Builders of small unmanned aircraft need a sealed rotary servo actuator: one unit, with its motor, gearing and electronics inside, that turns a lever for a control surface, throttle or brake. They choose it from a catalogue and bolt it to a bulkhead they already have, with no separate earth strap. It needn't hold its angle when power is off. A depot should be able to change the electronics without opening the gears.

The bulkhead is up to 4 mm thick, with four M3 bolts on 23 × 68.5 mm. Some airframes use two M4 cross bolts instead, 68.5 mm apart and 4 mm behind the mounting face. The output lies on the pattern's long centreline; its opening is cut to suit. The levers already exist: they clamp on an 8 mm spline with 16 teeth, a 7 mm root and 30° flanks, and their hubs are 8 mm long.

The maker is a small precision machine shop working in lots of about 30, with one assembler. Tooling made only for this product may cost €5,000 in all.

| Item | Target or limit |
|---|---|
| Volume | 300 a year |
| Torque | 11.3 N m peak, 4 N m continuous |
| Speed, unloaded at 28 V | 200°/s |
| Travel | at least ±45°; never past ±65°, even after a fault |
| Free play at the output | under 0.5° |
| Load on the spline | 300 N across, 100 N along the axis |
| Supply | 28 V (18 to 32 V), at most 55 W at 28 V |
| Command | RS-485 |
| Environment | IP67, fuel splash, −30 to +60 °C |
| Size | 34 mm wide, 85 mm high, 125 mm behind the mounting face without the mating plug |
| Mass | 550 g |
| Cost to make | €700 |

The designer's answer:

## A narrow window for the ratio

A stock brushless motor of 22 × 40 mm fits the width and spares the cost of a special one. It runs at 8,300 rpm on 28 V and gives 32 mN m/A, so 61 mN m at 1.9 A and 24 mN m continuously at 0.75 A.

Assuming 85% efficiency, peak torque needs a ratio of at least 11.3 / (0.061 × 0.85) = 218. Speed allows at most 8,300 × 6 / 200 = 249. I choose 227.

The worst steady load case is peak torque against an end stop, with 300 N across the spline.

## Fitting 227:1 into 34 mm

With 3 mm walls, the width limit leaves 28 mm for gears.

| Option | At the brief's limits | Result |
|---|---|---|
| Strain-wave gear | about 40 mm across for repeated 11 N m peaks | too wide, and costly |
| Planetary gear in line with the motor | the motor blocks the rear of the output axis | no simple place for an output angle sensor |
| Three spur stages | 6.1:1 each; 12 × 6.1 = 73 teeth of module 0.7 are 51 mm across | too wide |
| Four spur stages on parallel shafts | every wheel is under 24 mm | chosen |

The stages are 12:78, 14:56, 12:44 and 13:31, in modules 0.3, 0.4, 0.5 and 0.7. The first and third clusters stand in line, which keeps the train short. The body is 30 mm wide, which leaves 1.85 mm of metal outside each M3 hole.

The boards lie lengthwise below the motor. Stacked behind it, two 1 mm boards with a 7 mm connector between them and sockets 4.8 and 2.9 mm high outside would add 16.7 mm. The depth would grow from 110 to 127 mm, past the limit.

## 1,040 N on the last teeth

Peak torque on the output gear's 10.85 mm pitch radius is 11.3 / 0.01085 = 1,040 N, over a 9.2 mm face. The flanks see about 1,820 MPa at peak and 1,820 × √(4 / 11.3) = 1,080 MPa at rated torque. Through-hardened steel doesn't endure that, so both gears are carburised 16MnCr5.

A hob can't run out against a larger wheel. Each cluster is therefore a pinion shaft with its wheel pressed on. A ground length centres the wheel, and a short straight knurl adds grip. The output gear stays in one piece with its shaft, because nothing beside it is larger than its tooth roots.

## Own bearings for every cluster

A fixed pin through the first and third clusters would save parts. At 4 mm diameter, spanning from the front wall to the rear deck, the last stage alone would bend it with 1,108 N × 5 × 29.4 / 34.4 = 4.7 N m, or 750 MPa. So each cluster turns in two bearings of its own. A bridge inside the gear case carries the inner ones. It fits the cavity with 0.05 mm of play and passes their loads to the walls.

In the worst case the output bearings carry about 1.7 kN in front and 1.6 kN behind, with tooth and stop forces added as vectors and the lever's 300 N in the worst direction. A ball bearing of 9 × 17 mm is rated near 0.7 kN static. Drawn needle cups of 9 × 13 × 8 and 7 × 11 × 9 mm give 3.75 and 2.95 kN. The third cluster, at about 0.8 kN a bearing, also gets needle cups; the two fast clusters run on ball bearings. Bronze washers take the end thrust that needle cups can't.

## Ends of travel

Software ends the travel at ±51.5°. After a fault, a dog on the output gear meets a flat block on the bridge at ±55°. The contact lies 7.3 mm from the axis: 11.3 / 0.0073 = 1.55 kN, about 120 MPa. No key or pin lies between dog and gear.

The brief doesn't ask for holding without power, so there is no brake.

## A case that seals and earths

The two housings clamp a middle plate, metal on metal. A 1 mm O-ring round the plate sits in a 0.75 mm gland, squeezed by a quarter. Similar rings seal the rear cover and the connector. All three are fluorosilicone, for fuel and cold. The output has a spring-loaded PTFE lip seal in a bonded collar, behind a grease room and a dirt lip. It runs on an 8.5 mm land, so its lip passes clear of the 8 mm spline.

The pads, the lugs' sides round the cross holes, the plate's ledges and the cover's seat are masked from the anodising and chromated. The case then earths through its mounting faces, and cross bolts clamp bare metal too. Face and cross bolt holes run into each other, so an airframe uses one set or the other.

## Heat, boards and leads

The finned housing wraps about three fifths of the motor's girth, with 0.2 mm of air between. At 0.75 A a hot winding gives off about 0.75² × 8.5 ohm = 4.8 W. An aluminium carrier between the boards leads the motor bridge's heat to the middle plate.

A magnet on the output shaft's inner end faces an angle sensor, so the controller reads the lever's angle directly. Twenty leads end in five plugs with different numbers of ways. None crosses a moving joint or enters the gear space.

## Materials and processes

Dies for the housings would exceed €5,000 and the bearing seats would still need machining, so at 300 a year they are milled from block.

| Pieces | Material | Process |
|---|---|---|
| Gear case, motor housing, rear cover | aluminium 6061-T6 | milled, anodised, contact faces chromated |
| Board carrier | aluminium 6061-T6 | milled, chromated |
| Middle plate, bearing bridge | aluminium 7075-T6 | milled, with seats and dowel holes bored |
| Seal collar | aluminium 6061-T6 | turned, anodised |
| Output shaft, pinion shafts, wheels | 16MnCr5 | turned, hobbed, carburised, ground; the output shaft's exposed end nickel-plated |
| Motor pinion | 42CrMo4 | turned, broached, hobbed |
| Three sizes of washer | phosphor bronze | laser cut |
| Magnet holder | brass | turned from hexagon bar |
| Boards | FR4 | etched, reflowed |
| Nameplate; thermal pad | aluminium 1050; silicone | cut from sheet |

Motor, bearings, seals, connectors and screws are bought.

## Assembly and service

The train is built up on the middle plate: motor, first cluster, bridge with the second cluster, third cluster, output shaft. The gear case is then lowered over it. The bridge's rim guides the case 7 mm before any journal meets its bearing. Two keeper screws then hold the train in the case. Magnet, sensor, carrier and boards follow, and all plugs go in while the boards lie open. Then come the motor housing and the rear cover.

For service, the cover, the connector's nut and the motor housing come off. The same four screws clamp the middle plate to the gear case, so without them it could slide out with the gears. Inside its O-ring the plate rests on a ledge of only 1 mm, too narrow for screws. The two M2.5 keeper screws therefore sit in the gear case's end walls, above and below, and reach 2.9 mm into the bridge, which is screwed to the plate. Threadlocker seals their 3.1 mm of thread.

## Check against the brief

| Target | Verdict |
|---|---|
| 300 a year | No dies or moulds are needed; the machines' and the assembler's hours for ten lots of 30 are to be worked out |
| €5,000 for tooling | Not costed: fixtures, masks and special cutters are to be added up |
| 11.3 N m peak | To be tested: 0.0608 × 227 × 0.85 = 11.7 N m rests on an assumed efficiency; the third cluster's cup rating is to be confirmed |
| 4 N m continuous | To be tested: 4.6 N m by the same sum, but winding temperature decides |
| 200°/s | To be tested, also with stiff grease at −30 °C: 8,300 × 6 / 227 = 219°/s leaves out the drag of seal and gears. If that exceeds about 2 N m at the output, a thinner grease is needed |
| ±45°, never past ±65° | ±45° met: ±51.5° commanded. The stops stand at ±55°; their strength in a full-speed hit is to be tested |
| Free play under 0.5° | To be tested on every unit: 0.25° from the teeth and an estimated 0.24° from the bearings. Many units may fail. These get a third pinion shaft with teeth 0.01 mm thicker, which takes off 0.01 / 10.85 rad = 0.05°. At −30 °C the case draws the last two gears 15.4 × 12 × 10⁻⁶ × 50 = 0.009 mm closer, which costs 0.007 mm of backlash. Of the mesh's 0.03 mm, 0.013 mm is then left; that it turns freely is to be confirmed in the cold test. At +60 °C the case spreads them by 0.007 mm, which adds 0.03°: 0.25 + 0.24 + 0.03 = 0.52°. The play at +60 °C must therefore decide which units get the thicker teeth. A unit still over 0.5° isn't delivered |
| 300 N and 100 N | Met: 1.7 kN on a 3.75 kN cup and 1.6 kN on a 2.95 kN cup; 9 MPa on the rear washer |
| Supply | To be tested: 1.9 × 28 = 53 W, plus under 1 W for control, leaves only about 1 W for the current limit's tolerance. At 18 V a hot winding needs 16 V for 1.9 A |
| RS-485 | To be tested: its two leads run to the control board, whose circuit isn't drawn |
| IP67, fuel, temperature | To be tested |
| Bulkhead, levers | Met: 9.4 mm of full spline starts 6.5 mm ahead of the mounting face |
| Earthing | Not shown yet: the four M3 bolts press the pads on the bulkhead, which must be bare there, and the resistance is to be measured. Cross bolts don't; they clamp the lugs' bare sides, and how well that earths is to be tested |
| Size | Met: 30.2 × 76 × 110.3 mm. The keeper screws' heads end 5 mm inside the lugs' height |
| 550 g | To be tested: about 500 g estimated |
| Electronics change | Met: the keeper screws hold the middle plate and the gears in their case, whichever way up the unit lies |
| €700 | Not costed. Stock motor, drawn cups, spur gears and milled housings serve it; prices and machining hours must be summed before release |

Four weak spots stay open:

- A full-speed hit on a stop, estimated at 28 N m, overloads the last teeth's flanks and calls for an inspection. It also puts about 1.4 × 28 / 11.3 = 3.5 kN on the rear needle cup, past its 2.95 kN. The stop needs a buffer, or the teeth and the cup must be larger.
- A load that drives the motor feeds the aircraft's supply, by about 10 W at rated torque, and the supply must absorb it. The buyer is to be asked whether it can; if not, a braking resistor must be added.
- The gear case has only 0.7 mm of metal outside its O-ring. Its strength against knocks is to be worked out; the 34 mm limit leaves room for a wider flange.
- Narrow cooling grooves help less in still air. If the winding passes 125 °C there, at 4 N m and +60 °C, they must be wider.

The model that follows shows the standard third pinion shaft. The one with thicker teeth differs in nothing else.

design.py (build123d, millimetres) builds the pieces and their assembly, and ends with product, the parts list, where each made piece names the folder of its shop programs. Its other words: bodies: what moves as one, the first standing still; joins: how the copies of a body hold; joints: a tree, each at 0 in the pose drawn; flexible: thin and springy; stops: copies that meet at the end of a range; couples: gears, screws, belts and cables; cables: drawn only; order: each copy with the way it comes from, and how far; show: about six seconds of the product at work; stands: false if it is held, hung or bolted down; mounted: what a wall, door or bench holds; yearly: how many are made in a year; spec: the ratings, loads, sizes and flows of such a product; drives: what moves each axis; tools: tool points with their payload; tolerances: datums, sizes and fits that matter, by piece. Part 1 of 2:

FILE: design.py
"""Sealed rotary servo actuator for unmanned aircraft: 28 V, 11.3 N m peak, 200 deg/s, four spur stages, 227:1.

Pieces are drawn in the actuator's frame: X across, Y up from the middle of the body, Z rearward from the mounting pads.
"""
from math import acos, cos, degrees, pi, radians, sin, tan
from typing import NamedTuple

from build123d import *


class Gear(NamedTuple):
    module: float
    teeth: int
    shift: float
    backlash: float
    pressure_angle: float = 20

    @property
    def pitch_d(self):
        return self.module * self.teeth

    @property
    def tip_d(self):
        return self.module * (self.teeth + 2 + 2 * self.shift)

    @property
    def root_d(self):
        return self.module * (self.teeth - 2.5 + 2 * self.shift)

    @property
    def base_d(self):
        return self.pitch_d * cos(radians(self.pressure_angle))

    def half_tooth(self, radius):
        """Half the angle that an involute tooth spans at a radius, in degrees."""
        angle, roll = radians(self.pressure_angle), acos(min(self.base_d / 2 / radius, 1))
        thickness = self.module * (pi / 2 + 2 * self.shift * tan(angle)) - self.backlash
        return degrees(thickness / self.pitch_d + tan(angle) - angle - tan(roll) + roll)


class Bearing(NamedTuple):
    bore: float
    outside: float
    width: float
    tight: float = 0.01

    @property
    def seat(self):
        return self.outside - self.tight


class Hub(NamedTuple):
    """A wheel's press seat: bore, interference, where it starts, its length, and the knurled part of that, next to the shoulder."""
    bore: float
    tight: float
    z: float
    length: float
    knurl: float
    lead_in: float


class Washer(NamedTuple):
    bore: float
    outside: float


class Socket(NamedTuple):
    """A side-entry wire-to-board socket, and the middle of its mouth on its board."""
    ways: int
    pitch: float
    width: float
    depth: float
    height: float
    x: float
    y: float
    turn: float

    @property
    def across(self):
        return [(k - (self.ways - 1) / 2) * self.pitch for k in range(self.ways)]


def polar(radius, angle, x=0, y=0):
    return x + radius * cos(radians(angle)), y + radius * sin(radians(angle))


def pair(x, y):
    return [(-x, y), (x, y)]


def corners(x, y, middle=0):
    return [(-x, middle - y), (x, middle - y), (x, middle + y), (-x, middle + y)]


# ---------------------------------------------------------------- sizes: general
LEAD_IN, EDGE_BREAK = 0.3, 0.15
M2, M2_CLEAR, M2_COUNTERBORE = 2, 2.2, 4.2
M25, M25_CLEAR = 2.5, 2.7
M3 = 3
POINT_ANGLE = 140
SEAL_CORD, GLAND_W, GLAND_DEPTH = 1, 1.3, 0.75  # O-rings are squeezed 25%, and 13% at the least (cord -0.08, depth +0.05)

# ---------------------------------------------------------------- sizes: outside
WIDTH, BODY_H, LUG_H, LENGTH = 30, 61, 76, 100
CORNER_CUT, EDGE_CUT = 8.5, 1.1
PAD_W, PAD_T, LUG_T = 7.7, 2.7, 8
FACE_HOLE_D, FACE_HOLE_X, LUG_HOLE_Y = 3.3, 11.5, 34.25  # M3 bolts on 23 x 68.5
SIDE_HOLE_D = 4.3  # M4 bolts, ISO 273 fine
GUSSET_W, GUSSET_TOP_Z, GUSSET_TOE_Z, GUSSET_R = 4, 14, 18.5, 3
FACE_BEVEL, FACE_BEVEL_L = 0.3, 55
OUTPUT_LOBE_D, UPPER_LOBE_D, WAIST_R = 18, 16, 1.5
COLLAR_D, COLLAR_H = 13, 3
FLANGE_Z, CASE_END_Z, HOUSING_FLANGE_T, FINS_END_Z = 36, 42, 3, 90
SEAM_W = 0.1  # the housings close on the middle plate
HOUSING_Z = CASE_END_Z + SEAM_W
CASE_SCREWS = corners(12.7, 28.2)
GROOVES, GROOVE_Z, GROOVE_PITCH, GROOVE_W, GROOVE_DEPTH = 8, 49.5, 5.1, 1.2, 2
TAIL_H, TAIL_R = 38.5, 2
TAIL_Y = (TAIL_H - BODY_H) / 2
NAMEPLATE_W, NAMEPLATE_H, NAMEPLATE_T, NAMEPLATE_R = 23, 37, 0.2, 1.5
NAMEPLATE_Y, NAMEPLATE_Z = -0.5, 22.5
SHAFT_D, SHAFT_TIP_Z, SPLINE_END_Z, RUN_OUT_R = 8, -16.2, -6.5, 7
SPLINE_TEETH, SPLINE_ROOT_D, SPLINE_ROOT_W, SPLINE_FLANK = 16, 7, 0.3, 30
CENTRE_HOLE_D, CENTRE_HOLE_DEPTH = 1.5, 2.5
INDEX_DOT, INDEX_DOT_D, INDEX_DOT_DEPTH = polar(2.3, 228), 1, 0.2

# ---------------------------------------------------------------- sizes: gear train
PINION_1, WHEEL_1 = Gear(0.3, 12, 0.4, 0.015), Gear(0.3, 78, -0.4, 0.035)
PINION_2, WHEEL_2 = Gear(0.4, 14, 0.3, 0.02), Gear(0.4, 56, -0.3, 0.02)
PINION_3, WHEEL_3 = Gear(0.5, 12, 0.4, 0.015), Gear(0.5, 44, -0.4, 0.015)
# Last stage, both gears carburised: 1080 MPa on the flanks at rated torque (1500 allowed), 1820 at peak (2400 allowed), 525 at the root.
PINION_4, WHEEL_4 = Gear(0.7, 13, 0.3, 0.015), Gear(0.7, 31, -0.3, 0.015)  # under 0.5 deg of backlash, with the bearings' play
# Units that measure more get a third pinion shaft with 0.005 in place of PINION_4's 0.015
OUTPUT_Y = -(PINION_4.pitch_d + WHEEL_4.pitch_d) / 2  # clusters 1 and 3 stand in line at Y = 0
SECOND_Y = (PINION_3.pitch_d + WHEEL_3.pitch_d) / 2
MOTOR_Y = (PINION_1.pitch_d + WHEEL_1.pitch_d) / 2
B695, B684, B683 = Bearing(5, 13, 4), Bearing(4, 9, 4), Bearing(3, 7, 3)  # seats N6, clearance C3
HK0908, HK0709, HK0606 = Bearing(9, 13, 8, 0.02), Bearing(7, 11, 9, 0.02), Bearing(6, 10, 6, 0.02)  # DIN 618 needle cups, seats R6
NEEDLE_PLAY, JOURNAL_OVER = 0.02, 0.004  # over the nominal bore: the circle inside a pressed-in cup's needles, and its k5 journal
SEAT_BAND = {HK0908: [-0.011, 0], HK0709: [-0.011, 0], HK0606: [-0.005, 0.004], B695: [-0.01, 0.001]}  # R6 and N6, about the seat's size
RUNNING_PLAY, BOND_PLAY, END_PLAY, SHAFT_FLOAT = 0.03, 0.03, 0.1, 0.15
THRUST_WASHER, FRONT_WASHER, REAR_WASHER, WASHER_T = Washer(6.3, 11.5), Washer(10.1, 17), Washer(5.2, 9.7), 0.3
WALL_Z, BRIDGE_Z, BRIDGE_END_Z = 10, 26.4, 36.2
PLATE_Z, DECK_Z, PLATE_END_Z = HOUSING_Z - GLAND_DEPTH, 44.4, 48
FRONT_CUP_Z, REAR_CUP_END_Z = WALL_Z - HK0908.width, BRIDGE_Z + HK0709.width
REAR_WASHER_Z = REAR_CUP_END_Z + END_PLAY
WHEEL_4_Z, WHEEL_4_END_Z, SHOULDER_R = WALL_Z + WASHER_T + END_PLAY, 19.6, 0.5
# A ground length centres each wheel; the hard straight knurl (DIN 82 RAA 0.4) bites into its bore, and is drawn plain
HUB_3 = Hub(7.5, 0.02, 20, 6, 2, LEAD_IN)
HUB_2 = Hub(4.5, 0.012, 36.7, 4, 1.5, EDGE_BREAK)
HUB_1 = Hub(4.5, 0.012, 41, 3, 1, EDGE_BREAK)
PINION_2_Z = BRIDGE_END_Z + 0.3
MOTOR_PINION_L = 5
TRAVEL, STOP_ANGLE = 51.5, 55  # commanded, and to the hard stops
# A dog on the output gear meets a block of the bridge flat: 1.55 kN and 120 MPa at peak torque, 300 MPa in a 28 N m overrun.
DOG_W, DOG_R, DOG_HUB_D, DOG_NECK_R, DOG_CORNER_R, DOG_END_Z = 5, 9.2, 7.5, 4.5, 0.5, 26
STOP_BLOCK_Z, STOP_BLOCK_X, STOP_BLOCK_TOP_Y, STOP_BLOCKS_W, THIRD_ROOM_D = 20.4, 6.5, -5.5, 22.6, 23.4

# ---------------------------------------------------------------- sizes: inner structure
CAVITY_W, PLATE_W, BAY_W = 24, 26, 24
BRIDGE_PLAY, PLATE_PLAY, COVER_PLAY, BRIDGE_LEAD_IN = 0.05, 0.06, 0.2, 0.5
COLLAR_SPIGOT_D = HK0908.seat - BOND_PLAY  # sits against the needle cup; retaining compound holds and seals it, and lets go when warmed
COLLAR_BORE, COLLAR_LIP_T, COLLAR_ROOM_D = 8.2, 0.8, 9  # the room before the seal is packed with grease
SEAL_LAND_D, SEAL_RAMP_Z, SEAL_RAMP_L, JOURNAL_RAMP_L = 8.5, -2, 1, 0.5  # the lip passes clear of the spline and rides up the ramp
LIP_SEAL_D, LIP_SEAL_W, LIP_PRESS, LIP_SEAL_Z = 11.4, 2.2, 0.1, FRONT_CUP_Z - 2.4
RELIEF_DEPTH = 0.5  # behind each bearing, so that its shoulder touches the outer ring only
RELIEF_D = {B695: 10, B684: 7, B683: 5.5, HK0606: 7, HK0709: 10}
HEEL_TOP_Y, HEEL_END_Z, WHEEL_ROOM_D, SHAFT_WAY_D = -8.5, 40.4, 24.3, 5.4
BRIDGE_SCREWS, BRIDGE_HOLE_DEPTH, DOWELS = pair(4.4, -23), 7, pair(9.5, -13)
# Keeper screws, from above and from below, hold the bridge in the gear case while the motor housing is off
KEEPER_Z, KEEPER_ROOM_D, KEEPER_REACH = (BRIDGE_Z + BRIDGE_END_Z) / 2, 3, 6.5
KEEPERS = [Location((0, 0, KEEPER_Z), (turn, 0, 0)) for turn in (-90, 90)]
DOWEL_D, DOWEL_L, DOWEL_SLIP_D, DOWEL_HOLE_DEPTH = 2, 6, 2.02, 4
MOTOR_D, MOTOR_L, MOTOR_PILOT_D, MOTOR_PILOT_L, MOTOR_THREAD_L = 22, 40, 10, 1, 4
MOTOR_SHAFT_D, MOTOR_SHAFT_L, MOTOR_FLAT, ROTOR_D, ROTOR_L = 2, 7, 0.75, 10, 28
MOTOR_SCREWS = [polar(8.5, angle) for angle in (90, 210, 330)]
MOTOR_SCREW_Z = DECK_Z + M2
MOTOR_BORE_D, BAY_TOP_Y, BAY_END_Z = 22.4, 2, 88.5
COVER_W, COVER_T, COVER_SPIGOT_D, COVER_SPIGOT_L, WELL_D = 27.2, 2.5, 19.7, 1.2, 20
COVER_SEAT_Z = LENGTH - COVER_T
COVER_Z = COVER_SEAT_Z - COVER_SPIGOT_L
COVER_SCREWS, COVER_HOLE_DEPTH = corners(7.5, 11.7), 7.2
RECEPTACLE_D, RECEPTACLE_HOLE_D, RECEPTACLE_FLAT = 10, 10.2, 4.5  # M10 x 0.75 jam-nut shell with one flat
RECEPTACLE_BACK, RECEPTACLE_THREAD_L, RECEPTACLE_SEAL_BORE = 2, 9, 11
CONTACT_R = 1.9
CONTACTS = [*(polar(CONTACT_R, angle) for angle in (210, 150, 270, 330)), (0, 0), polar(CONTACT_R, 30), polar(CONTACT_R, 90)]

# ---------------------------------------------------------------- sizes: electronics
SHAFT_END_Z, SHAFT_END_D, SHAFT_THREAD_L, SHAFT_HOLE_DEPTH, HOLDER_ROOM_D = 46.6, 5, 5.5, 6.5, 10
MAGNET_D, MAGNET_T = 6, 2.5
HOLDER_D, HOLDER_FLATS, HOLDER_H, HOLDER_BORE = 9, 8, 3.6, 6.05
HOLDER_STUD_L, HOLDER_NECK_D, HOLDER_NECK_L = 4.5, 2.3, 1.2
BOARD_T = 1
POST_D, POST_H, POST_HOLE_DEPTH, POSTS = 4, 5, 5.6, pair(8.2, -4.8)  # leaves 1 mm between magnet and sensor
SENSOR_Z = PLATE_END_Z + POST_H
SENSOR_BOARD_D, SENSOR_BOARD_TOP, SENSOR_BOARD_BOTTOM = 23.4, 7, -8
SENSOR_LEAD_X, SENSOR_LEAD_Y, FINE_PITCH = 6.2, 1.6, 1.27
BOARD_L, BOARD_H, BOARD_R, BOARD_Y, BOARD_Z = 31, 27, 1.5, -12, 71
BOARD_HOLES = corners(12.8, 10.8)
BOARD_GAP, SPINE_T, BOSS_D = 7, 3, 4.4
FOOT_W, FOOT_H, FOOT_T, FOOT_R, FOOT_SUNK, FOOT_PLAY, SOLE_H = 17, 7, 3, 2, 0.5, 0.1, 0.7
FOOT_SCREW_X = FOOT_W / 2 - FOOT_R
FOOT_Y, FOOT_Z = BOARD_Y + (BOARD_H - FOOT_H) / 2, PLATE_END_Z - FOOT_SUNK
LINK_OFFSET, LINK_NOTCH_L, LINK_NOTCH_H, LINK_NOTCH_R, LINK_HEADER_H = 12.5, 6, BOARD_H - 2 * FOOT_H, 3.5, 2.5
DRIVER_AT, THERMAL_PAD, THERMAL_PAD_T, THERMAL_GAP = (-2.5, -2), (9, 6), 1, 0.8
SUPPLY = Socket(2, 2, 5.9, 7.6, 4.8, 15, 0.75, 0)  # JST PH
PHASE = Socket(3, 2, 7.9, 7.6, 4.8, -1.5, 8.7, 0)  # JST PH
SIGNAL = Socket(5, 1, 7, 4.25, 2.9, -14.7, 0.75, 180)  # JST SH
HALL = Socket(6, 1, 8, 4.25, 2.9, 3.5, 8.7, 180)  # JST SH
SENSOR = Socket(4, 1, 6, 4.25, 2.9, 4.5, -9, 0)  # JST SH
PLUG_OUT, PLUG_GRIP, SOCKET_WALL = 2, 0.04, 0.5
SOLDER_PIN_W, SOLDER_PIN_L, SOLDER_PIN_X, SOLDER_HOLE_D = 0.5, 3.4, -6.25, 0.75  # JST PH, through the board
PIN_POCKET_W, PIN_POCKET_DEPTH = 4, 1.5  # leaves 1.1 of air under the uncut pins, and 1.6 round them
POWER_WIRE_D, SIGNAL_WIRE_D = 0.8, 0.6  # AWG 26 and AWG 30, PTFE
LOOP_Y, LOOP_Z = TAIL_Y - 5.2, 91.3

# Shafts from the front end: where they start, then (diameter, up to Z) for each step, and the length of a ramp that leads onto it.
OUTPUT_STEPS = SHAFT_TIP_Z, [(SHAFT_D, SEAL_RAMP_Z), (SEAL_LAND_D, FRONT_CUP_Z + END_PLAY, SEAL_RAMP_L),
                             (HK0908.bore + JOURNAL_OVER, WHEEL_4_Z, JOURNAL_RAMP_L), (WHEEL_4.tip_d, WHEEL_4_END_Z),
                             (HK0709.bore + JOURNAL_OVER, REAR_CUP_END_Z), (SHAFT_END_D, SHAFT_END_Z)]
THIRD_STEPS = WALL_Z - HK0606.width, [(HK0606.bore + JOURNAL_OVER, WHEEL_4_Z), (PINION_4.tip_d, HUB_3.z),
                                      (HUB_3.bore + HUB_3.tight, HUB_3.z + HUB_3.length),
                                      (HK0606.bore + JOURNAL_OVER, BRIDGE_Z + HK0606.width - 0.3)]
SECOND_STEPS = WALL_Z - B684.width, [(B684.bore, WALL_Z + SHAFT_FLOAT), (5, WHEEL_4_END_Z), (PINION_3.tip_d, BRIDGE_Z),
                                     (B695.bore, HUB_2.z), (HUB_2.bore + HUB_2.tight, HUB_2.z + HUB_2.length)]
FIRST_STEPS = BRIDGE_END_Z - B683.width, [(B683.bore, BRIDGE_END_Z), (4, PINION_2_Z), (PINION_2.tip_d, HUB_1.z),
                                          (HUB_1.bore + HUB_1.tight, HUB_1.z + HUB_1.length), (4, DECK_Z - SHAFT_FLOAT),
                                          (B683.bore, DECK_Z + B683.width)]


# ---------------------------------------------------------------- sketches and features that several pieces share
def level(z):
    return Plane.XY.offset(z)


def cut_rectangle(width, height, cut, y=0):
    with BuildSketch() as outline:
        with Locations((0, y)):
            Rectangle(width, height)
        chamfer(outline.vertices(), cut)
    return outline.sketch


def oval(width, low=OUTPUT_Y, high=-OUTPUT_Y):
    """An upright slot between two centres."""
    with BuildSketch() as outline:
        with Locations((0, (low + high) / 2)):
            SlotCenterToCenter(high - low, width, rotation=90)
    return outline.sketch


def cover_outline(width):
    return oval(width, (WIDTH - TAIL_H) / 2, (TAIL_H - WIDTH) / 2)


def flatted(diameter, flat):
    """A circle with one flat, toward +Y."""
    with BuildSketch() as outline:
        Circle(diameter / 2)
        with Locations((0, flat)):
            Rectangle(diameter, diameter, align=(Align.CENTER, Align.MIN), mode=Mode.SUBTRACT)
    return outline.sketch


def half_section(points):
    """(radius, z) points, to be revolved about Z."""
    with BuildSketch(Plane.XZ) as section:
        with BuildLine():
            Polyline(*points, close=True)
        make_face()
    return section.sketch


def corner_chamfer(rise, edge):
    """A slight step is all lead-in, a narrow shoulder stays square, and a wide one is chamfered."""
    return max(rise, 0) if rise < 0.2 else 0 if rise < 0.35 else edge


def shaft_outline(start, steps):
    """(radius, z) along a stepped shaft, with a chamfer on every outer corner that has room for one."""
    points, radii = [], [0, *(d / 2 for d, *_ in steps), 0]
    for before, radius, after, (_, end, *ramp) in zip(radii, radii[1:], radii[2:], steps):
        edge = min(LEAD_IN if radius > 2.6 else EDGE_BREAK, (end - start) / 3)
        front, rear = corner_chamfer(radius - before, edge), corner_chamfer(radius - after, edge)
        points += [(before, start), (radius, start + ramp[0])] if ramp else [(radius - front, start), (radius, start + front)]
        points += [(radius, end - rear), (radius - rear, end)]
        start = end
    return list(dict.fromkeys((round(r, 4), round(z, 4)) for r, z in points))


def shaft_section(start, steps):
    return half_section([(0, start), *shaft_outline(start, steps), (0, steps[-1][1])])


def ring_section(bore, outside, width, inner_edge, outer_edge):
    r0, r1 = bore / 2, outside / 2
    inner = [(r0 + inner_edge, width), (r0, width - inner_edge), (r0, inner_edge), (r0 + inner_edge, 0)]
    outer = [(r1 - outer_edge, 0), (r1, outer_edge), (r1, width - outer_edge), (r1 - outer_edge, width)]
    return half_section(list(dict.fromkeys(inner + outer)))


def gear_outline(gear, beyond=0):
    """Involute teeth, one of them on +X."""
    root, tip, pitch, half_tooth = gear.root_d / 2, gear.tip_d / 2 + beyond, 360 / gear.teeth, gear.half_tooth
    foot = max(gear.base_d / 2, root)
    radii = [foot + (tip - foot) * (k / 4) ** 1.5 for k in range(5)]
    with BuildLine(mode=Mode.PRIVATE) as tooth:
        for side in (-1, 1):
            Spline(*[polar(r, side * half_tooth(r)) for r in radii])
            if root < foot:
                Line(polar(root, side * half_tooth(root)), polar(foot, side * half_tooth(foot)))
        CenterArc((0, 0), tip, -half_tooth(tip), 2 * half_tooth(tip))
        CenterArc((0, 0), root, half_tooth(root), pitch - 2 * half_tooth(root))
    return Face(Wire([edge.rotate(Axis.Z, k * pitch) for k in range(gear.teeth) for edge in tooth.edges()]))


def cut_teeth(gear, start, end):
    with BuildSketch(level(start)) as gaps:
        Circle(gear.tip_d)
        add(gear_outline(gear, beyond=0.02), mode=Mode.SUBTRACT)
    extrude(gaps.sketch, end - start, dir=(0, 0, 1), mode=Mode.SUBTRACT)


def cut_round(points, places):
    """Takes a turned shape out at each (x, y)."""
    with BuildPart(mode=Mode.PRIVATE) as cutter:
        revolve(half_section(points), Axis.Z)
    with Locations(*places):
        add(cutter.part, mode=Mode.SUBTRACT)


def cut_bore(places, diameter, mouth, floor, lead_in=0):
    r, way = diameter / 2, 1 if floor > mouth else -1
    rim = [(r + lead_in, mouth), (r, mouth + way * lead_in)] if lead_in else [(r, mouth)]
    cut_round([(0, mouth), *rim, (r, floor), (0, floor)], places)


def cut_blind_hole(places, diameter, mouth, floor, drill=None):
    """A hole that ends in the drill's point."""
    r, point_r, way = diameter / 2, (drill or diameter) / 2, 1 if floor > mouth else -1
    tip = floor + way * point_r / tan(radians(POINT_ANGLE / 2))
    cut_round(list(dict.fromkeys([(0, mouth), (r, mouth), (r, floor), (point_r, floor), (0, tip)])), places)


def cut_bearing_seat(bearing, y, mouth, way, relief_to=None):
    shoulder = mouth + way * bearing.width
    cut_bore([(0, y)], bearing.seat, mouth, shoulder, LEAD_IN)
    cut_bore([(0, y)], RELIEF_D[bearing], shoulder, relief_to or shoulder + way * RELIEF_DEPTH)


def shifted(places, y):
    return [(px, py + y) for px, py in places]


# ---------------------------------------------------------------- housings
def pad_outlines():
    return [cut_rectangle(WIDTH, PAD_W, EDGE_CUT, side * (LUG_H - PAD_W) / 2) for side in (-1, 1)]


def boss_outline():
    with BuildSketch() as outline:
        Circle(UPPER_LOBE_D / 2)
        with Locations((0, OUTPUT_Y)):
            Circle(OUTPUT_LOBE_D / 2)
        fillet(outline.vertices().filter_by_position(Axis.Y, OUTPUT_Y + 1, -1), WAIST_R)
    return outline.sketch


def gusset_outline(end):
    """Seen from the side, as (Y, Z): behind the upper lug (end 1) or the lower one (end -1)."""
    foot, crown = end * BODY_H / 2, end * LUG_H / 2
    with BuildSketch() as outline:
        Polygon(*[(foot, LUG_T), (crown, LUG_T), (crown, GUSSET_TOP_Z), (foot, GUSSET_TOE_Z)][::end], align=None)
        fillet(outline.vertices().sort_by(Axis.Y)[-2], GUSSET_R)
    return outline.sketch


def make_gear_case():
    with BuildPart() as case:
        # front wall with its lugs, body, rear flange
        extrude(level(PAD_T) * cut_rectangle(WIDTH, LUG_H, EDGE_CUT), LUG_T - PAD_T)
        extrude(level(LUG_T) * cut_rectangle(WIDTH, BODY_H, CORNER_CUT), FLANGE_Z - LUG_T)
        extrude(level(FLANGE_Z) * cut_rectangle(WIDTH, BODY_H, EDGE_CUT), CASE_END_Z - FLANGE_Z)
        # mounting pads and bearing boss, in one plane: chromated, not anodised, they bond the case to the airframe
        for outline in (*pad_outlines(), boss_outline()):
            extrude(outline, PAD_T)
        # gussets behind the lugs
        for end in (-1, 1):
            extrude(Plane.YZ * gusset_outline(end), GUSSET_W / 2, both=True)
        # bevels on the long edges of the front face
        with BuildSketch(Plane.XZ):
            with Locations(*pair(WIDTH / 2, PAD_T)):
                RegularPolygon(FACE_BEVEL, 4)
        extrude(amount=FACE_BEVEL_L / 2, both=True, mode=Mode.SUBTRACT)
        # mounting holes, from the face and from the side; round the side holes the lugs are chromated too, not anodised
        cut_bore(corners(FACE_HOLE_X, LUG_HOLE_Y), FACE_HOLE_D, 0, LUG_T)
        with BuildSketch(Plane.YZ):
            with Locations(*pair(LUG_HOLE_Y, LUG_T / 2)):
                Circle(SIDE_HOLE_D / 2)
        extrude(amount=WIDTH / 2, both=True, mode=Mode.SUBTRACT)
        # tapped ears
        cut_bore(CASE_SCREWS, M25, CASE_END_Z, FLANGE_Z)
        # one recess for the middle plate and the O-ring round it, then the gear cavity with its lead-in
        extrude(level(PLATE_Z) * oval(PLATE_W + 2 * GLAND_W), CASE_END_Z - PLATE_Z, mode=Mode.SUBTRACT)
        extrude(level(WALL_Z) * oval(CAVITY_W), PLATE_Z - WALL_Z, mode=Mode.SUBTRACT)
        chamfer(case.faces().filter_by(Plane.XY).sort_by(Axis.Z)[-2].inner_wires()[0].edges(), LEAD_IN)
        # front bearing seats; the output's bore takes the collar too
        for bearing, y in ((HK0606, 0), (B684, SECOND_Y)):
            cut_bearing_seat(bearing, y, WALL_Z, -1)
        cut_bore([(0, OUTPUT_Y)], HK0908.seat, WALL_Z, 0, LEAD_IN)
        # keeper screws, tapped through both end walls
        cut_bore(KEEPERS, M25, BODY_H / 2, 0)
    return case.part


def groove_root_outline():
    inset = 2 * GROOVE_DEPTH
    return cut_rectangle(WIDTH - inset, BODY_H - inset, CORNER_CUT - GROOVE_DEPTH * (1 - tan(pi / 8)))


def tail_outline():
    with BuildSketch() as outline:
        add(cut_rectangle(WIDTH, TAIL_H, CORNER_CUT, TAIL_Y))
        fillet(outline.vertices().filter_by_position(Axis.Y, TAIL_Y, BODY_H), TAIL_R)
    return outline.sketch


def bay_outline():
    with BuildSketch() as outline:
        add(oval(BAY_W, high=BAY_TOP_Y))
        with Locations((0, MOTOR_Y)):
            Circle(MOTOR_BORE_D / 2)
        fillet(outline.vertices().filter_by_position(Axis.Y, BAY_TOP_Y + 1, MOTOR_Y - 1), TAIL_R)
    return outline.sketch


def make_motor_housing():
    with BuildPart() as housing:
        extrude(level(HOUSING_Z) * cut_rectangle(WIDTH, BODY_H, EDGE_CUT), HOUSING_FLANGE_T)
        extrude(level(HOUSING_Z) * cut_rectangle(WIDTH, BODY_H, CORNER_CUT), FINS_END_Z - HOUSING_Z)
        extrude(level(FINS_END_Z) * tail_outline(), LENGTH - FINS_END_Z)
        # cooling grooves, all round
        with BuildSketch(*[level(GROOVE_Z + k * GROOVE_PITCH) for k in range(GROOVES)]):
            Rectangle(2 * WIDTH, 2 * BODY_H)
            add(groove_root_outline(), mode=Mode.SUBTRACT)
        extrude(amount=GROOVE_W, mode=Mode.SUBTRACT)
        cut_bore(CASE_SCREWS, M25_CLEAR, HOUSING_Z, HOUSING_Z + HOUSING_FLANGE_T)
        # the middle plate's register, motor bore and electronics bay
        extrude(level(HOUSING_Z) * oval(PLATE_W), PLATE_END_Z - HOUSING_Z, mode=Mode.SUBTRACT)
        chamfer(housing.faces().sort_by(Axis.Z)[0].inner_wires().sort_by(SortBy.LENGTH)[-1].edges(), LEAD_IN)
        extrude(level(PLATE_END_Z) * bay_outline(), BAY_END_Z - PLATE_END_Z, mode=Mode.SUBTRACT)
        # the rear cover's recess, its O-ring's gland, its tapped holes, and the well that the connector passes through
        extrude(Pos(0, TAIL_Y, COVER_SEAT_Z) * cover_outline(COVER_W), LENGTH - COVER_SEAT_Z, mode=Mode.SUBTRACT)
        chamfer(housing.faces().sort_by(Axis.Z)[-1].inner_wires()[0].edges(), LEAD_IN)
        cut_bore([(0, TAIL_Y)], WELL_D, COVER_SEAT_Z, BAY_END_Z)
        cut_bore([(0, TAIL_Y)], COVER_SPIGOT_D + 2 * GLAND_W, COVER_SEAT_Z, COVER_SEAT_Z - GLAND_DEPTH)
        cut_blind_hole(shifted(COVER_SCREWS, TAIL_Y), M25, COVER_SEAT_Z, COVER_SEAT_Z - COVER_HOLE_DEPTH, drill=2.05)
    return housing.part


def foot_outline():
    with BuildSketch() as outline:
        with Locations((0, FOOT_Y)):
            RectangleRounded(FOOT_W, FOOT_H, FOOT_R)
    return outline.sketch


def sole_outlines(play=0):
    """The carrier's foot stands on two soles, one on each side of the first shaft's bearing."""
    straight = FOOT_H / 2 - FOOT_R
    return [Pos(x, y) * oval(2 * FOOT_R + play, -straight, straight) for x, y in pair(FOOT_SCREW_X, FOOT_Y)]


def make_middle_plate():
    # gear deck and motor mount, clamped between the housings, which it lines up and bonds
    with BuildPart() as plate:
        extrude(level(PLATE_Z) * oval(PLATE_W - PLATE_PLAY), PLATE_END_Z - PLATE_Z)
        chamfer(plate.faces().sort_by(Axis.Z)[-1].edges(), LEAD_IN)
        with BuildSketch(level(PLATE_END_Z)):
            with Locations(*shifted(POSTS, OUTPUT_Y)):
                Circle(POST_D / 2)
        extrude(amount=POST_H)
        cut_blind_hole(shifted(POSTS, OUTPUT_Y), M2, SENSOR_Z, SENSOR_Z - POST_HOLE_DEPTH, drill=1.6)
        cut_bore([(0, 0)], WHEEL_ROOM_D, PLATE_Z, DECK_Z)
        cut_bearing_seat(B683, 0, DECK_Z, 1, PLATE_END_Z)
        cut_bore([(0, OUTPUT_Y)], HOLDER_ROOM_D, PLATE_Z, DECK_Z)
        cut_bore([(0, OUTPUT_Y)], SHAFT_WAY_D, DECK_Z, PLATE_END_Z)
        cut_bore([(0, OUTPUT_Y)], HOLDER_ROOM_D, PLATE_END_Z, SHAFT_END_Z - RELIEF_DEPTH)
        cut_bore([(0, MOTOR_Y)], MOTOR_PILOT_D, PLATE_END_Z, PLATE_Z, LEAD_IN)
        cut_bore(shifted(MOTOR_SCREWS, MOTOR_Y), M2_COUNTERBORE, PLATE_Z, MOTOR_SCREW_Z)
        cut_bore(shifted(MOTOR_SCREWS, MOTOR_Y), M2_CLEAR, MOTOR_SCREW_Z, PLATE_END_Z)
        cut_bore(BRIDGE_SCREWS, M25_CLEAR, PLATE_Z, PLATE_END_Z)
        cut_blind_hole(DOWELS, DOWEL_D, PLATE_Z, PLATE_Z + DOWEL_HOLE_DEPTH)
        for pocket in sole_outlines(FOOT_PLAY):
            extrude(level(FOOT_Z) * pocket, FOOT_SUNK, mode=Mode.SUBTRACT)
        cut_bore(pair(FOOT_SCREW_X, FOOT_Y), M2, FOOT_Z, DECK_Z)
    return plate.part


def bridge_outline(top_y=None):
    with BuildSketch() as outline:
        add(oval(CAVITY_W - BRIDGE_PLAY))
        if top_y:
            with Locations((0, top_y)):
                Rectangle(WIDTH, BODY_H, align=(Align.CENTER, Align.MIN), mode=Mode.SUBTRACT)
    return outline.sketch


def bridge_foot_outline():
    with BuildSketch() as outline:
        add(bridge_outline(HEEL_TOP_Y))
        Circle(WHEEL_ROOM_D / 2, mode=Mode.SUBTRACT)
        with Locations((0, OUTPUT_Y)):
            Circle(HOLDER_ROOM_D / 2, mode=Mode.SUBTRACT)
    return outline.sketch


def stop_block_outline(side):
    """Its lower face lies along the dog's flank at the end of the travel."""
    with BuildSketch() as outline:
        add(oval(STOP_BLOCKS_W))
        with Locations((side * (STOP_BLOCK_X + WIDTH / 2), STOP_BLOCK_TOP_Y)):
            Rectangle(WIDTH, BODY_H, align=(Align.CENTER, Align.MAX), mode=Mode.INTERSECT)
        Circle(THIRD_ROOM_D / 2, mode=Mode.SUBTRACT)
        with Locations(Location((0, OUTPUT_Y), side * (STOP_ANGLE - 90)) * Pos(0, DOG_W / 2)):
            Rectangle(BODY_H, BODY_H, align=(Align.CENTER, Align.MAX), mode=Mode.SUBTRACT)
    return outline.sketch


def make_bearing_bridge():
    # carries the inner bearings and the hard stops; its rim passes their loads to the gear case, and guides it on
    # 7 mm before any journal meets its bearing
    with BuildPart() as bridge:
        extrude(level(BRIDGE_Z) * bridge_outline(), BRIDGE_END_Z - BRIDGE_Z)
        chamfer(bridge.faces().sort_by(Axis.Z)[0].edges(), BRIDGE_LEAD_IN)
        for side in (-1, 1):
            extrude(level(STOP_BLOCK_Z) * stop_block_outline(side), BRIDGE_Z - STOP_BLOCK_Z, dir=(0, 0, 1))
        extrude(level(BRIDGE_END_Z) * bridge_outline(HEEL_TOP_Y), HEEL_END_Z - BRIDGE_END_Z)
        extrude(level(HEEL_END_Z) * bridge_foot_outline(), PLATE_Z - HEEL_END_Z)
        cut_bearing_seat(HK0709, OUTPUT_Y, BRIDGE_Z, 1, REAR_WASHER_Z + WASHER_T)
        cut_bore([(0, OUTPUT_Y)], SHAFT_WAY_D, BRIDGE_Z, PLATE_Z)
        cut_bore([(0, 0)], HK0606.seat, BRIDGE_Z, BRIDGE_Z + HK0606.width, LEAD_IN)
        cut_bearing_seat(B683, 0, BRIDGE_END_Z, -1, BRIDGE_Z)
        cut_bearing_seat(B695, SECOND_Y, BRIDGE_Z, 1, BRIDGE_END_Z)
        cut_blind_hole(BRIDGE_SCREWS, M25, PLATE_Z, PLATE_Z - BRIDGE_HOLE_DEPTH, drill=2.05)
        cut_blind_hole(DOWELS, DOWEL_SLIP_D, PLATE_Z, PLATE_Z - DOWEL_HOLE_DEPTH)
        # the keeper screws' tips stand in these with play, so that they don't pull on the bridge
        cut_blind_hole(KEEPERS, KEEPER_ROOM_D, BODY_H / 2, BODY_H / 2 - KEEPER_REACH)
    return bridge.part


def board_plane(side, x=BOARD_GAP / 2):
    """The underside of the control board (side 1) or the power board (side -1); Z faces outward."""
    return Plane((side * x, BOARD_Y, BOARD_Z), x_dir=(0, 0, -side), z_dir=(side, 0, 0))


def spine_outline():
    """Seen from the control board."""
    with BuildSketch() as outline:
        RectangleRounded(BOARD_L, BOARD_H, BOARD_R)
        with Locations((0, FOOT_Y - BOARD_Y)):
            Rectangle(BOARD_Z - FOOT_Z, FOOT_H, align=(Align.MIN, Align.CENTER))
        with Locations((BOARD_L / 2, 0)):
            RectangleRounded(2 * LINK_NOTCH_L, LINK_NOTCH_H, LINK_NOTCH_R, mode=Mode.SUBTRACT)
    return outline.sketch


def solder_pins(socket):
    """Where a socket's pins pass through the power board."""
    return [(socket.x + SOLDER_PIN_X, socket.y + y) for y in socket.across]


def pin_pocket_outline(socket):
    """Seen from the control board."""
    (x, low), *_, (_, high) = solder_pins(socket)
    return Pos(-x, 0) * oval(PIN_POCKET_W, low, high)


def make_board_carrier():
    # holds both boards and leads the motor bridge's heat to the middle plate
    with BuildPart() as carrier:
        extrude(level(FOOT_Z) * foot_outline(), FOOT_T)
        extrude(board_plane(1, 0) * spine_outline(), SPINE_T / 2, both=True)
        # between its soles the foot clears the plate and the first shaft's end
        with BuildSketch(level(FOOT_Z)):
            add(foot_outline())
            add(sole_outlines(), mode=Mode.SUBTRACT)
        extrude(amount=SOLE_H, mode=Mode.SUBTRACT)
        with BuildSketch(board_plane(1, 0)):
            with Locations(*BOARD_HOLES):
                Circle(BOSS_D / 2)
        extrude(amount=BOARD_GAP / 2, both=True)
        with BuildSketch(board_plane(-1, 0)):
            with Locations(DRIVER_AT):
                RectangleRounded(*THERMAL_PAD, 1)
        extrude(amount=BOARD_GAP / 2 - THERMAL_GAP)
        # pockets keep the earthed spine away from the live pins
        for socket in (SUPPLY, PHASE):
            extrude(board_plane(1, -SPINE_T / 2) * pin_pocket_outline(socket), PIN_POCKET_DEPTH, mode=Mode.SUBTRACT)
        with Locations(board_plane(1)):
            with Locations(*BOARD_HOLES):
                Hole(M2 / 2, BOARD_GAP)
        cut_bore(pair(FOOT_SCREW_X, FOOT_Y), M2_CLEAR, FOOT_Z, FOOT_Z + FOOT_T)
    return carrier.part


def receptacle_hole_outline():
    return flatted(RECEPTACLE_HOLE_D, RECEPTACLE_FLAT + (RECEPTACLE_HOLE_D - RECEPTACLE_D) / 2)


def make_rear_cover():
    # lies flush in the rear extension, metal on metal; its spigot is the inner wall of the O-ring's gland
    thickness = COVER_SPIGOT_L + COVER_T
    with BuildPart() as cover:
        extrude(level(COVER_SPIGOT_L) * cover_outline(COVER_W - COVER_PLAY), COVER_T)
        with BuildSketch():
            Circle(COVER_SPIGOT_D / 2)
        extrude(amount=COVER_SPIGOT_L)
        chamfer(cover.faces().sort_by(Axis.Z)[0].edges(), LEAD_IN)
        extrude(receptacle_hole_outline(), thickness, mode=Mode.SUBTRACT)
        cut_bore(COVER_SCREWS, M25_CLEAR, 0, thickness)
    return cover.part


def collar_outside():
    """(radius, z), from the front."""
    r, spigot = COLLAR_D / 2, COLLAR_SPIGOT_D / 2
    return [(r - LEAD_IN, -COLLAR_H), (r, LEAD_IN - COLLAR_H), (r, -LEAD_IN), (spigot, 0),
            (spigot, FRONT_CUP_Z - EDGE_BREAK), (spigot - EDGE_BREAK, FRONT_CUP_Z)]


def collar_inside():
    """(radius, z), from the rear: the seal's gland, the grease room and the dirt lip."""
    gland, room, bore, lip_z = LIP_SEAL_D / 2, COLLAR_ROOM_D / 2, COLLAR_BORE / 2, COLLAR_LIP_T - COLLAR_H
    return [(gland + EDGE_BREAK, FRONT_CUP_Z), (gland, FRONT_CUP_Z - LEAD_IN), (gland, LIP_SEAL_Z), (room, LIP_SEAL_Z),
            (room, lip_z), (bore, lip_z), (bore, -COLLAR_H)]


def make_seal_collar():
    with BuildPart() as collar:
        revolve(half_section(collar_outside() + collar_inside()), Axis.Z)
    return collar.part


def make_nameplate():
    with BuildPart() as plate:
        with BuildSketch():
            RectangleRounded(NAMEPLATE_W, NAMEPLATE_H, NAMEPLATE_R)
        extrude(amount=NAMEPLATE_T)
    return plate.part


def make_thermal_pad():
    with BuildPart() as pad:
        with BuildSketch():
            RectangleRounded(*THERMAL_PAD, 1)
        extrude(amount=THERMAL_PAD_T)
    return pad.part


# ---------------------------------------------------------------- gear train
def spline_groove():
    """One groove of the spline, which runs out toward the collar."""
    root, top, narrow = SPLINE_ROOT_D / 2, SHAFT_D / 2 + 0.1, SPLINE_ROOT_W / 2
    wide = narrow + (top - root) * tan(radians(SPLINE_FLANK))
    with BuildPart(mode=Mode.PRIVATE) as groove:
        with BuildSketch(level(SPLINE_END_Z)) as gap:
            Polygon((root, -narrow), (top, -wide), (top, wide), (root, narrow), align=None)
        extrude(gap.sketch, SPLINE_END_Z - SHAFT_TIP_Z, dir=(0, 0, -1))
        revolve(gap.sketch, Axis((root + RUN_OUT_R, 0, SPLINE_END_Z), (0, 1, 0)), 30)
    return groove.part


def dog_outline():
    """The stop dog and its hub; it points away from the mesh."""
    with BuildSketch() as outline:
        Rectangle(DOG_W, DOG_R + 1, align=(Align.CENTER, Align.MAX))
        Circle(DOG_R, mode=Mode.INTERSECT)
        Circle(DOG_HUB_D / 2)
        fillet(outline.vertices().filter_by_position(Axis.Y, -DOG_HUB_D / 2, -1), DOG_NECK_R)
        fillet(outline.vertices().group_by(Axis.Y)[0], DOG_CORNER_R)
    return outline.sketch


def make_output_shaft():
    with BuildPart() as shaft:
        revolve(shaft_section(*OUTPUT_STEPS), Axis.Z)
        # stop dog, output gear and the magnet holder's thread
        extrude(level(WHEEL_4_END_Z) * dog_outline(), DOG_END_Z - WHEEL_4_END_Z)
        gear_sides = shaft.faces().filter_by(Plane.XY).filter_by_position(Axis.Z, WALL_Z, HUB_3.z)
        fillet([edge for side in gear_sides for edge in side.inner_wires()[0].edges()], SHOULDER_R)
        cut_teeth(WHEEL_4, WHEEL_4_Z, WHEEL_4_END_Z)
        cut_blind_hole([(0, 0)], M3, SHAFT_END_Z, SHAFT_END_Z - SHAFT_HOLE_DEPTH, drill=2.5)
        # spline, centre hole and index dot
        with PolarLocations(0, SPLINE_TEETH):
            add(spline_groove(), mode=Mode.SUBTRACT)
        cut_blind_hole([(0, 0)], CENTRE_HOLE_D, SHAFT_TIP_Z, SHAFT_TIP_Z + CENTRE_HOLE_DEPTH)
        cut_blind_hole([INDEX_DOT], INDEX_DOT_D, SHAFT_TIP_Z, SHAFT_TIP_Z + INDEX_DOT_DEPTH)
    return shaft.part


def pinion_shaft(steps, pinion, start, end):
    # the wheel is a piece of its own, so that the hob can run out
    with BuildPart() as shaft:
        revolve(shaft_section(*steps), Axis.Z)
        cut_teeth(pinion, start, end)
    return shaft.part


def make_first_pinion_shaft():
    return pinion_shaft(FIRST_STEPS, PINION_2, PINION_2_Z, HUB_1.z)


def make_second_pinion_shaft():
    return pinion_shaft(SECOND_STEPS, PINION_3, WHEEL_4_END_Z, BRIDGE_Z)


def make_third_pinion_shaft():
    return pinion_shaft(THIRD_STEPS, PINION_4, WHEEL_4_Z, HUB_3.z)


def wheel(gear, hub):
    with BuildPart() as part:
        extrude(gear_outline(gear), hub.length, dir=(0, 0, 1))
        r, edge = hub.bore / 2, hub.lead_in
        cut_round([(0, 0), (r + edge, 0), (r, edge), (r, hub.length - edge), (r + edge, hub.length), (0, hub.length)], [(0, 0)])
    return part.part


def make_first_wheel():
    return wheel(WHEEL_1, HUB_1)


def make_second_wheel():
    return wheel(WHEEL_2, HUB_2)


def make_third_wheel():
    return wheel(WHEEL_3, HUB_3)


def make_motor_pinion():
    # driven by the flat on the motor's shaft
    with BuildPart() as pinion:
        revolve(shaft_section(0, [(PINION_1.tip_d, MOTOR_PINION_L)]), Axis.Z)
        cut_teeth(PINION_1, 0, MOTOR_PINION_L)
        extrude(flatted(MOTOR_SHAFT_D, MOTOR_FLAT), MOTOR_PINION_L, mode=Mode.SUBTRACT)
    return pinion.part


def washer(size):
    with BuildPart() as part:
        with BuildSketch():
            Circle(size.outside / 2)
            Circle(size.bore / 2, mode=Mode.SUBTRACT)
        extrude(amount=WASHER_T)
    return part.part


def make_thrust_washer():
    return washer(THRUST_WASHER)


def make_front_washer():
    return washer(FRONT_WASHER)  # takes a pull on the output shaft


def make_rear_washer():
    return washer(REAR_WASHER)  # takes a push on it: 9 MPa at 100 N


HOLDER_STEPS = -HOLDER_STUD_L, [(M3, 0), (HOLDER_D, HOLDER_H)]


def hexagon(flats):
    with BuildSketch() as outline:
        RegularPolygon(flats / 2, 6, major_radius=False)
    return outline.sketch


def make_magnet_holder():
    # brass, to keep the magnet's field off the steel shaft; it unscrews, so that the shaft lifts out
    with BuildPart() as holder:
        revolve(shaft_section(*HOLDER_STEPS), Axis.Z)
        extrude(hexagon(HOLDER_FLATS), HOLDER_STUD_L, both=True, mode=Mode.INTERSECT)
        with BuildSketch():
            Circle(M3)
            Circle(HOLDER_NECK_D / 2, mode=Mode.SUBTRACT)
        extrude(amount=-HOLDER_NECK_L, mode=Mode.SUBTRACT)
        cut_bore([(0, 0)], HOLDER_BORE, HOLDER_H, HOLDER_H - MAGNET_T, LEAD_IN)
    return holder.part


# ---------------------------------------------------------------- circuit boards
def side_board(sockets=()):
    with BuildPart() as board:
        with BuildSketch():
            RectangleRounded(BOARD_L, BOARD_H, BOARD_R)
            with Locations(*BOARD_HOLES):
                Circle(M2_CLEAR / 2, mode=Mode.SUBTRACT)
            for socket in sockets:
                with Locations(*solder_pins(socket)):
                    Circle(SOLDER_HOLE_D / 2, mode=Mode.SUBTRACT)
        extrude(amount=BOARD_T)
    return board.part


def make_power_board():
    return side_board((SUPPLY, PHASE))


def make_control_board():
    return side_board()


def make_sensor_board():
    with BuildPart() as board:
        with BuildSketch():
            Circle(SENSOR_BOARD_D / 2)
            with Locations((0, SENSOR_BOARD_BOTTOM)):
                Rectangle(WIDTH, SENSOR_BOARD_TOP - SENSOR_BOARD_BOTTOM, align=(Align.CENTER, Align.MIN), mode=Mode.INTERSECT)
            with Locations(*POSTS):
                Circle(M2_CLEAR / 2, mode=Mode.SUBTRACT)
        extrude(amount=BOARD_T)
    return board.part


# ---------------------------------------------------------------- bought parts
def bearing_split_d(bearing):
    return bearing.bore + 0.32 * (bearing.outside - bearing.bore)


def make_inner_ring(bearing):
    with BuildPart() as ring:
        revolve(ring_section(bearing.bore, bearing_split_d(bearing), bearing.width, EDGE_BREAK, 0), Axis.Z)
    return ring.part


def make_outer_ring(bearing):
    gap = max(0.3, (bearing.outside - bearing.bore) / 20)
    with BuildPart() as ring:
        revolve(ring_section(bearing_split_d(bearing) + gap, bearing.outside, bearing.width, 0, LEAD_IN), Axis.Z)
    return ring.part


def make_needle_bearing(bearing):
    with BuildPart() as cup:
        revolve(ring_section(bearing.bore + NEEDLE_PLAY, bearing.outside, bearing.width, EDGE_BREAK, LEAD_IN), Axis.Z)
    return cup.part


def make_cap_screw(d, length):
    head_d, socket_af = {M2: (3.8, 1.5), M25: (4.5, 2)}[d]
    with BuildPart() as screw:
        revolve(half_section([(0, -length), (0.38 * d, -length), (d / 2, 0.12 * d - length), (d / 2, 0), (head_d / 2, 0),
                              (head_d / 2, 0.9 * d), (head_d / 2 - 0.08 * d, d), (0, d)]), Axis.Z)
        with BuildSketch(level(d)):
            RegularPolygon(socket_af / 2, 6, major_radius=False)
        extrude(amount=-0.55 * d, mode=Mode.SUBTRACT)
    return screw.part


def make_board_screw():
    length, head_d, head_h = 4, 4, 1.6
    with BuildPart() as screw:
        revolve(half_section([(0, -length), (0.75, -length), (M2 / 2, 0.25 - length), (M2 / 2, 0), (head_d / 2, 0),
                              (head_d / 2, head_h), (0, head_h)]), Axis.Z)
        fillet(screw.edges().sort_by(Axis.Z)[-1], 0.85)
        with BuildSketch(level(head_h)):
            Rectangle(2, 0.5)
            Rectangle(0.5, 2)
        extrude(amount=-0.95, mode=Mode.SUBTRACT)
    return screw.part


def make_pin(d, length):
    with BuildPart() as pin:
        Cylinder(d / 2, length, align=(Align.CENTER, Align.CENTER, Align.MIN))
        chamfer(pin.edges().filter_by(GeomType.CIRCLE), min(d, length) / 10)
    return pin.part


def make_shaft_seal():
    # a U of PTFE, open toward the weather, drawn free; the spring that spreads its lips is left out
    inner, outer, lip, heel = SEAL_LAND_D / 2, LIP_SEAL_D / 2, 0.35, LIP_SEAL_W - 0.7
    with BuildPart() as seal:
        revolve(half_section([(inner, LIP_SEAL_W), (inner, heel), (inner - LIP_PRESS, lip), (inner + LIP_PRESS, 0), (inner + lip, 0), (inner + lip, heel),
                              (outer - lip, heel), (outer - lip, 0), (outer - LIP_PRESS, 0), (outer + LIP_PRESS, lip), (outer, heel), (outer, LIP_SEAL_W)]), Axis.Z)
    return seal.part


def make_case_gasket():
    # an O-ring, laid round the middle plate
    path = oval(PLATE_W + GLAND_W).wire()
    with BuildPart() as ring:
        with BuildSketch(Plane(path @ 0, z_dir=path % 0)):
            Circle(SEAL_CORD / 2)
        sweep(path=path)
    return ring.part


def make_o_ring(bore):
    with BuildPart() as ring:
        Torus((bore + SEAL_CORD) / 2, SEAL_CORD / 2)
    return ring.part


def make_motor_stator():
    with BuildPart() as stator:
        revolve(shaft_section(-MOTOR_PILOT_L, [(MOTOR_PILOT_D - RUNNING_PLAY, 0), (MOTOR_D, MOTOR_L)]), Axis.Z)
        cut_bore([(0, 0)], MOTOR_SHAFT_D, -MOTOR_PILOT_L, MOTOR_L - 1)
        cut_bore([(0, 0)], ROTOR_D + 0.6, (MOTOR_L - ROTOR_L) / 2 - END_PLAY, (MOTOR_L + ROTOR_L) / 2 + END_PLAY)
        cut_bore(MOTOR_SCREWS, M2, 0, MOTOR_THREAD_L)
    return stator.part


def make_motor_rotor():
    shaft_d, tip = MOTOR_SHAFT_D - BOND_PLAY, -MOTOR_SHAFT_L
    with BuildPart() as rotor:
        revolve(shaft_section(tip, [(shaft_d, (MOTOR_L - ROTOR_L) / 2), (ROTOR_D, (MOTOR_L + ROTOR_L) / 2), (shaft_d, MOTOR_L - 1.5)]), Axis.Z)
        with Locations((0, MOTOR_FLAT - BOND_PLAY / 2, tip)):
            Box(shaft_d, shaft_d, MOTOR_PINION_L, align=(Align.CENTER, Align.MIN, Align.MIN), mode=Mode.SUBTRACT)
    return rotor.part


def make_receptacle():
    flange_d, mouth_d, nose_d, length, mouth_depth = 15.5, 7, 8.6, 14, 6
    with BuildPart() as shell:
        revolve(shaft_section(-RECEPTACLE_BACK, [(flange_d, 0), (RECEPTACLE_D, RECEPTACLE_THREAD_L), (nose_d, length)]), Axis.Z)
        with Locations((0, RECEPTACLE_FLAT, 0)):
            Box(RECEPTACLE_D, 1, RECEPTACLE_THREAD_L, align=(Align.CENTER, Align.MIN, Align.MIN), mode=Mode.SUBTRACT)
        with BuildSketch():
            Circle(RECEPTACLE_SEAL_BORE / 2 + GLAND_W)
            Circle(RECEPTACLE_SEAL_BORE / 2, mode=Mode.SUBTRACT)
        extrude(amount=-GLAND_DEPTH, mode=Mode.SUBTRACT)
        with BuildSketch(level(length)):
            Circle(mouth_d / 2)
            with Locations((0, mouth_d / 2)):
                Rectangle(1, 1.2, mode=Mode.SUBTRACT)  # polarising key
            with Locations(*CONTACTS):
                Circle(0.35, mode=Mode.SUBTRACT)
        extrude(amount=-mouth_depth, mode=Mode.SUBTRACT)
        cut_bore([(0, 0)], 5, length, length - 1.5)
    return shell.part


def make_jam_nut():
    flats, height = 16, 5
    with BuildPart() as nut:
        extrude(hexagon(flats), height)
        revolve(ring_section(RECEPTACLE_D, 19, height, 0, 1.4), Axis.Z, mode=Mode.INTERSECT)
    return nut.part

def plug_nose(socket, grip=0):
    """The section of a plug inside its socket, with the polarising rib."""
    with BuildSketch(Plane.YZ) as nose:
        with Locations((0, socket.height / 2)):
            Rectangle(socket.width - 2 * SOCKET_WALL + grip, socket.height - 2 * SOCKET_WALL)
            Rectangle(socket.pitch, socket.height / 2, align=(Align.CENTER, Align.MIN))
    return nose.sketch


def make_socket(socket):
    with BuildPart() as body:
        Box(socket.depth, socket.width, socket.height, align=(Align.MAX, Align.CENTER, Align.MIN))
        extrude(plug_nose(socket), 0.65 * socket.depth, dir=(-1, 0, 0), mode=Mode.SUBTRACT)
        if socket in (SUPPLY, PHASE):
            with Locations(*[(SOLDER_PIN_X, y) for y in socket.across]):
                Box(SOLDER_PIN_W, SOLDER_PIN_W, SOLDER_PIN_L, align=(Align.CENTER, Align.CENTER, Align.MAX))
    return body.part


def make_plug(socket):
    with BuildPart() as body:
        with Locations((0, 0, socket.height / 2)):
            Box(PLUG_OUT, socket.width, socket.height - 0.3, align=(Align.MIN, Align.CENTER, Align.CENTER))
        extrude(plug_nose(socket, PLUG_GRIP), 0.6 * socket.depth, dir=(-1, 0, 0))
    return body.part


def make_link_header():
    with BuildPart() as header:
        Box(3.4, 6 * FINE_PITCH, LINK_HEADER_H, align=(Align.CENTER, Align.CENTER, Align.MAX))
        with GridLocations(FINE_PITCH, FINE_PITCH, 2, 6):
            Box(0.4, 0.4, LINK_HEADER_H + 3, align=(Align.CENTER, Align.CENTER, Align.MAX))
    return header.part


def make_link_socket():
    height = BOARD_GAP - LINK_HEADER_H
    with BuildPart() as socket:
        Box(3.1, 6 * FINE_PITCH + 0.4, height, align=(Align.CENTER, Align.CENTER, Align.MAX))
        with BuildSketch(level(-height)):
            with GridLocations(FINE_PITCH, FINE_PITCH, 2, 6):
                Rectangle(0.4, 0.4)
        extrude(amount=3.5, mode=Mode.SUBTRACT)
    return socket.part


# ---------------------------------------------------------------- places
FRAME = Plane((0, 0, LUG_H / 2), x_dir=(-1, 0, 0), z_dir=(0, 1, 0)).location


def at(x=0, y=0, z=0, turn=0):
    return FRAME * Location((x, y, z), (0, 0, turn))


def reversed_at(x, y, z):
    return at(x, y, z) * Rot(0, 180, 0)


def spot(x=0, y=0, z=0):
    return list(at(x, y, z).position)


def meshing_turn(gear, turn, mate, way):
    """How far a mate that lies toward `way` is turned, to stand in mesh with a gear that is turned by `turn`."""
    return (way + 180 - 180 / mate.teeth + (way - turn) * gear.teeth / mate.teeth) % (360 / mate.teeth)


THIRD_TURN = meshing_turn(WHEEL_4, 0, PINION_4, 90)
SECOND_TURN = meshing_turn(WHEEL_3, THIRD_TURN, PINION_3, 90)
FIRST_TURN = meshing_turn(WHEEL_2, SECOND_TURN, PINION_2, 270)
ROTOR_TURN = meshing_turn(WHEEL_1, FIRST_TURN, PINION_1, 90)
POWER_SIDE, CONTROL_SIDE = FRAME * board_plane(-1).location, FRAME * board_plane(1).location


def socket_at(socket):
    side = POWER_SIDE if socket in (SUPPLY, PHASE) else CONTROL_SIDE
    return side * Location((socket.x, socket.y, BOARD_T), (0, 0, socket.turn))


if __name__ == "__main__":
    case_screw, bridge_screw, keeper_screw = make_cap_screw(M25, 8), make_cap_screw(M25, 12), make_cap_screw(M25, 6)
    motor_screw, carrier_screw, board_screw = make_cap_screw(M2, 5), make_cap_screw(M2, 6), make_board_screw()
    needle_bearing, thrust_washer, dowel = make_needle_bearing(HK0606), make_thrust_washer(), make_pin(DOWEL_D, DOWEL_L)
    assembly = Compound(children=[
        at() * make_gear_case(),  # Gear case-1
        at() * make_motor_housing(),  # Motor housing-1
        at() * make_middle_plate(),  # Middle plate-1
        at() * make_bearing_bridge(),  # Bearing bridge-1
        at() * make_board_carrier(),  # Board carrier-1
        at(0, TAIL_Y, COVER_Z) * make_rear_cover(),  # Rear cover-1
        at(0, OUTPUT_Y) * make_seal_collar(),  # Seal collar-1
        at(-WIDTH / 2, NAMEPLATE_Y, NAMEPLATE_Z) * Rot(0, -90, 0) * make_nameplate(),  # Nameplate-1
        at(0, 0, PLATE_Z + GLAND_DEPTH / 2) * make_case_gasket(),  # Case gasket-1
        at(0, TAIL_Y, COVER_SEAT_Z - GLAND_DEPTH / 2) * make_o_ring(WELL_D),  # Cover gasket-1
        at(0, OUTPUT_Y, LIP_SEAL_Z) * make_shaft_seal(),  # Shaft seal-1

        at(0, OUTPUT_Y) * make_output_shaft(),  # Output shaft-1
        at(0, OUTPUT_Y, SHAFT_END_Z) * make_magnet_holder(),  # Magnet holder-1
        at(0, OUTPUT_Y, SHAFT_END_Z + HOLDER_H - MAGNET_T) * make_pin(MAGNET_D, MAGNET_T),  # Encoder magnet-1
        at(0, OUTPUT_Y, FRONT_CUP_Z) * make_needle_bearing(HK0908),  # Front needle bearing-1
        at(0, OUTPUT_Y, BRIDGE_Z) * make_needle_bearing(HK0709),  # Rear needle bearing-1
        at(0, OUTPUT_Y, WALL_Z) * make_front_washer(),  # Front washer-1
        at(0, OUTPUT_Y, REAR_WASHER_Z) * make_rear_washer(),  # Rear washer-1

        at(turn=THIRD_TURN) * make_third_pinion_shaft(),  # Third pinion shaft-1
        at(0, 0, HUB_3.z, THIRD_TURN) * make_third_wheel(),  # Third wheel-1
        *[at(0, 0, z) * needle_bearing for z in (WALL_Z - HK0606.width, BRIDGE_Z)],  # Needle bearing
        *[at(0, 0, z) * thrust_washer for z in (WALL_Z, BRIDGE_Z - WASHER_T)],  # Thrust washer

        at(0, SECOND_Y, 0, SECOND_TURN) * make_second_pinion_shaft(),  # Second pinion shaft-1
        at(0, SECOND_Y, HUB_2.z, SECOND_TURN) * make_second_wheel(),  # Second wheel-1
        at(0, SECOND_Y, WALL_Z - B684.width) * make_outer_ring(B684),  # Bearing 684 outer-1
        at(0, SECOND_Y, WALL_Z - B684.width) * make_inner_ring(B684),  # Bearing 684 inner-1
        at(0, SECOND_Y, BRIDGE_Z) * make_outer_ring(B695),  # Bearing 695 outer-1
        at(0, SECOND_Y, BRIDGE_Z) * make_inner_ring(B695),  # Bearing 695 inner-1

        at(turn=FIRST_TURN) * make_first_pinion_shaft(),  # First pinion shaft-1
        at(0, 0, HUB_1.z, FIRST_TURN) * make_first_wheel(),  # First wheel-1
        *[at(0, 0, z) * make_outer_ring(B683) for z in (BRIDGE_END_Z - B683.width, DECK_Z)],  # Bearing 683 outer
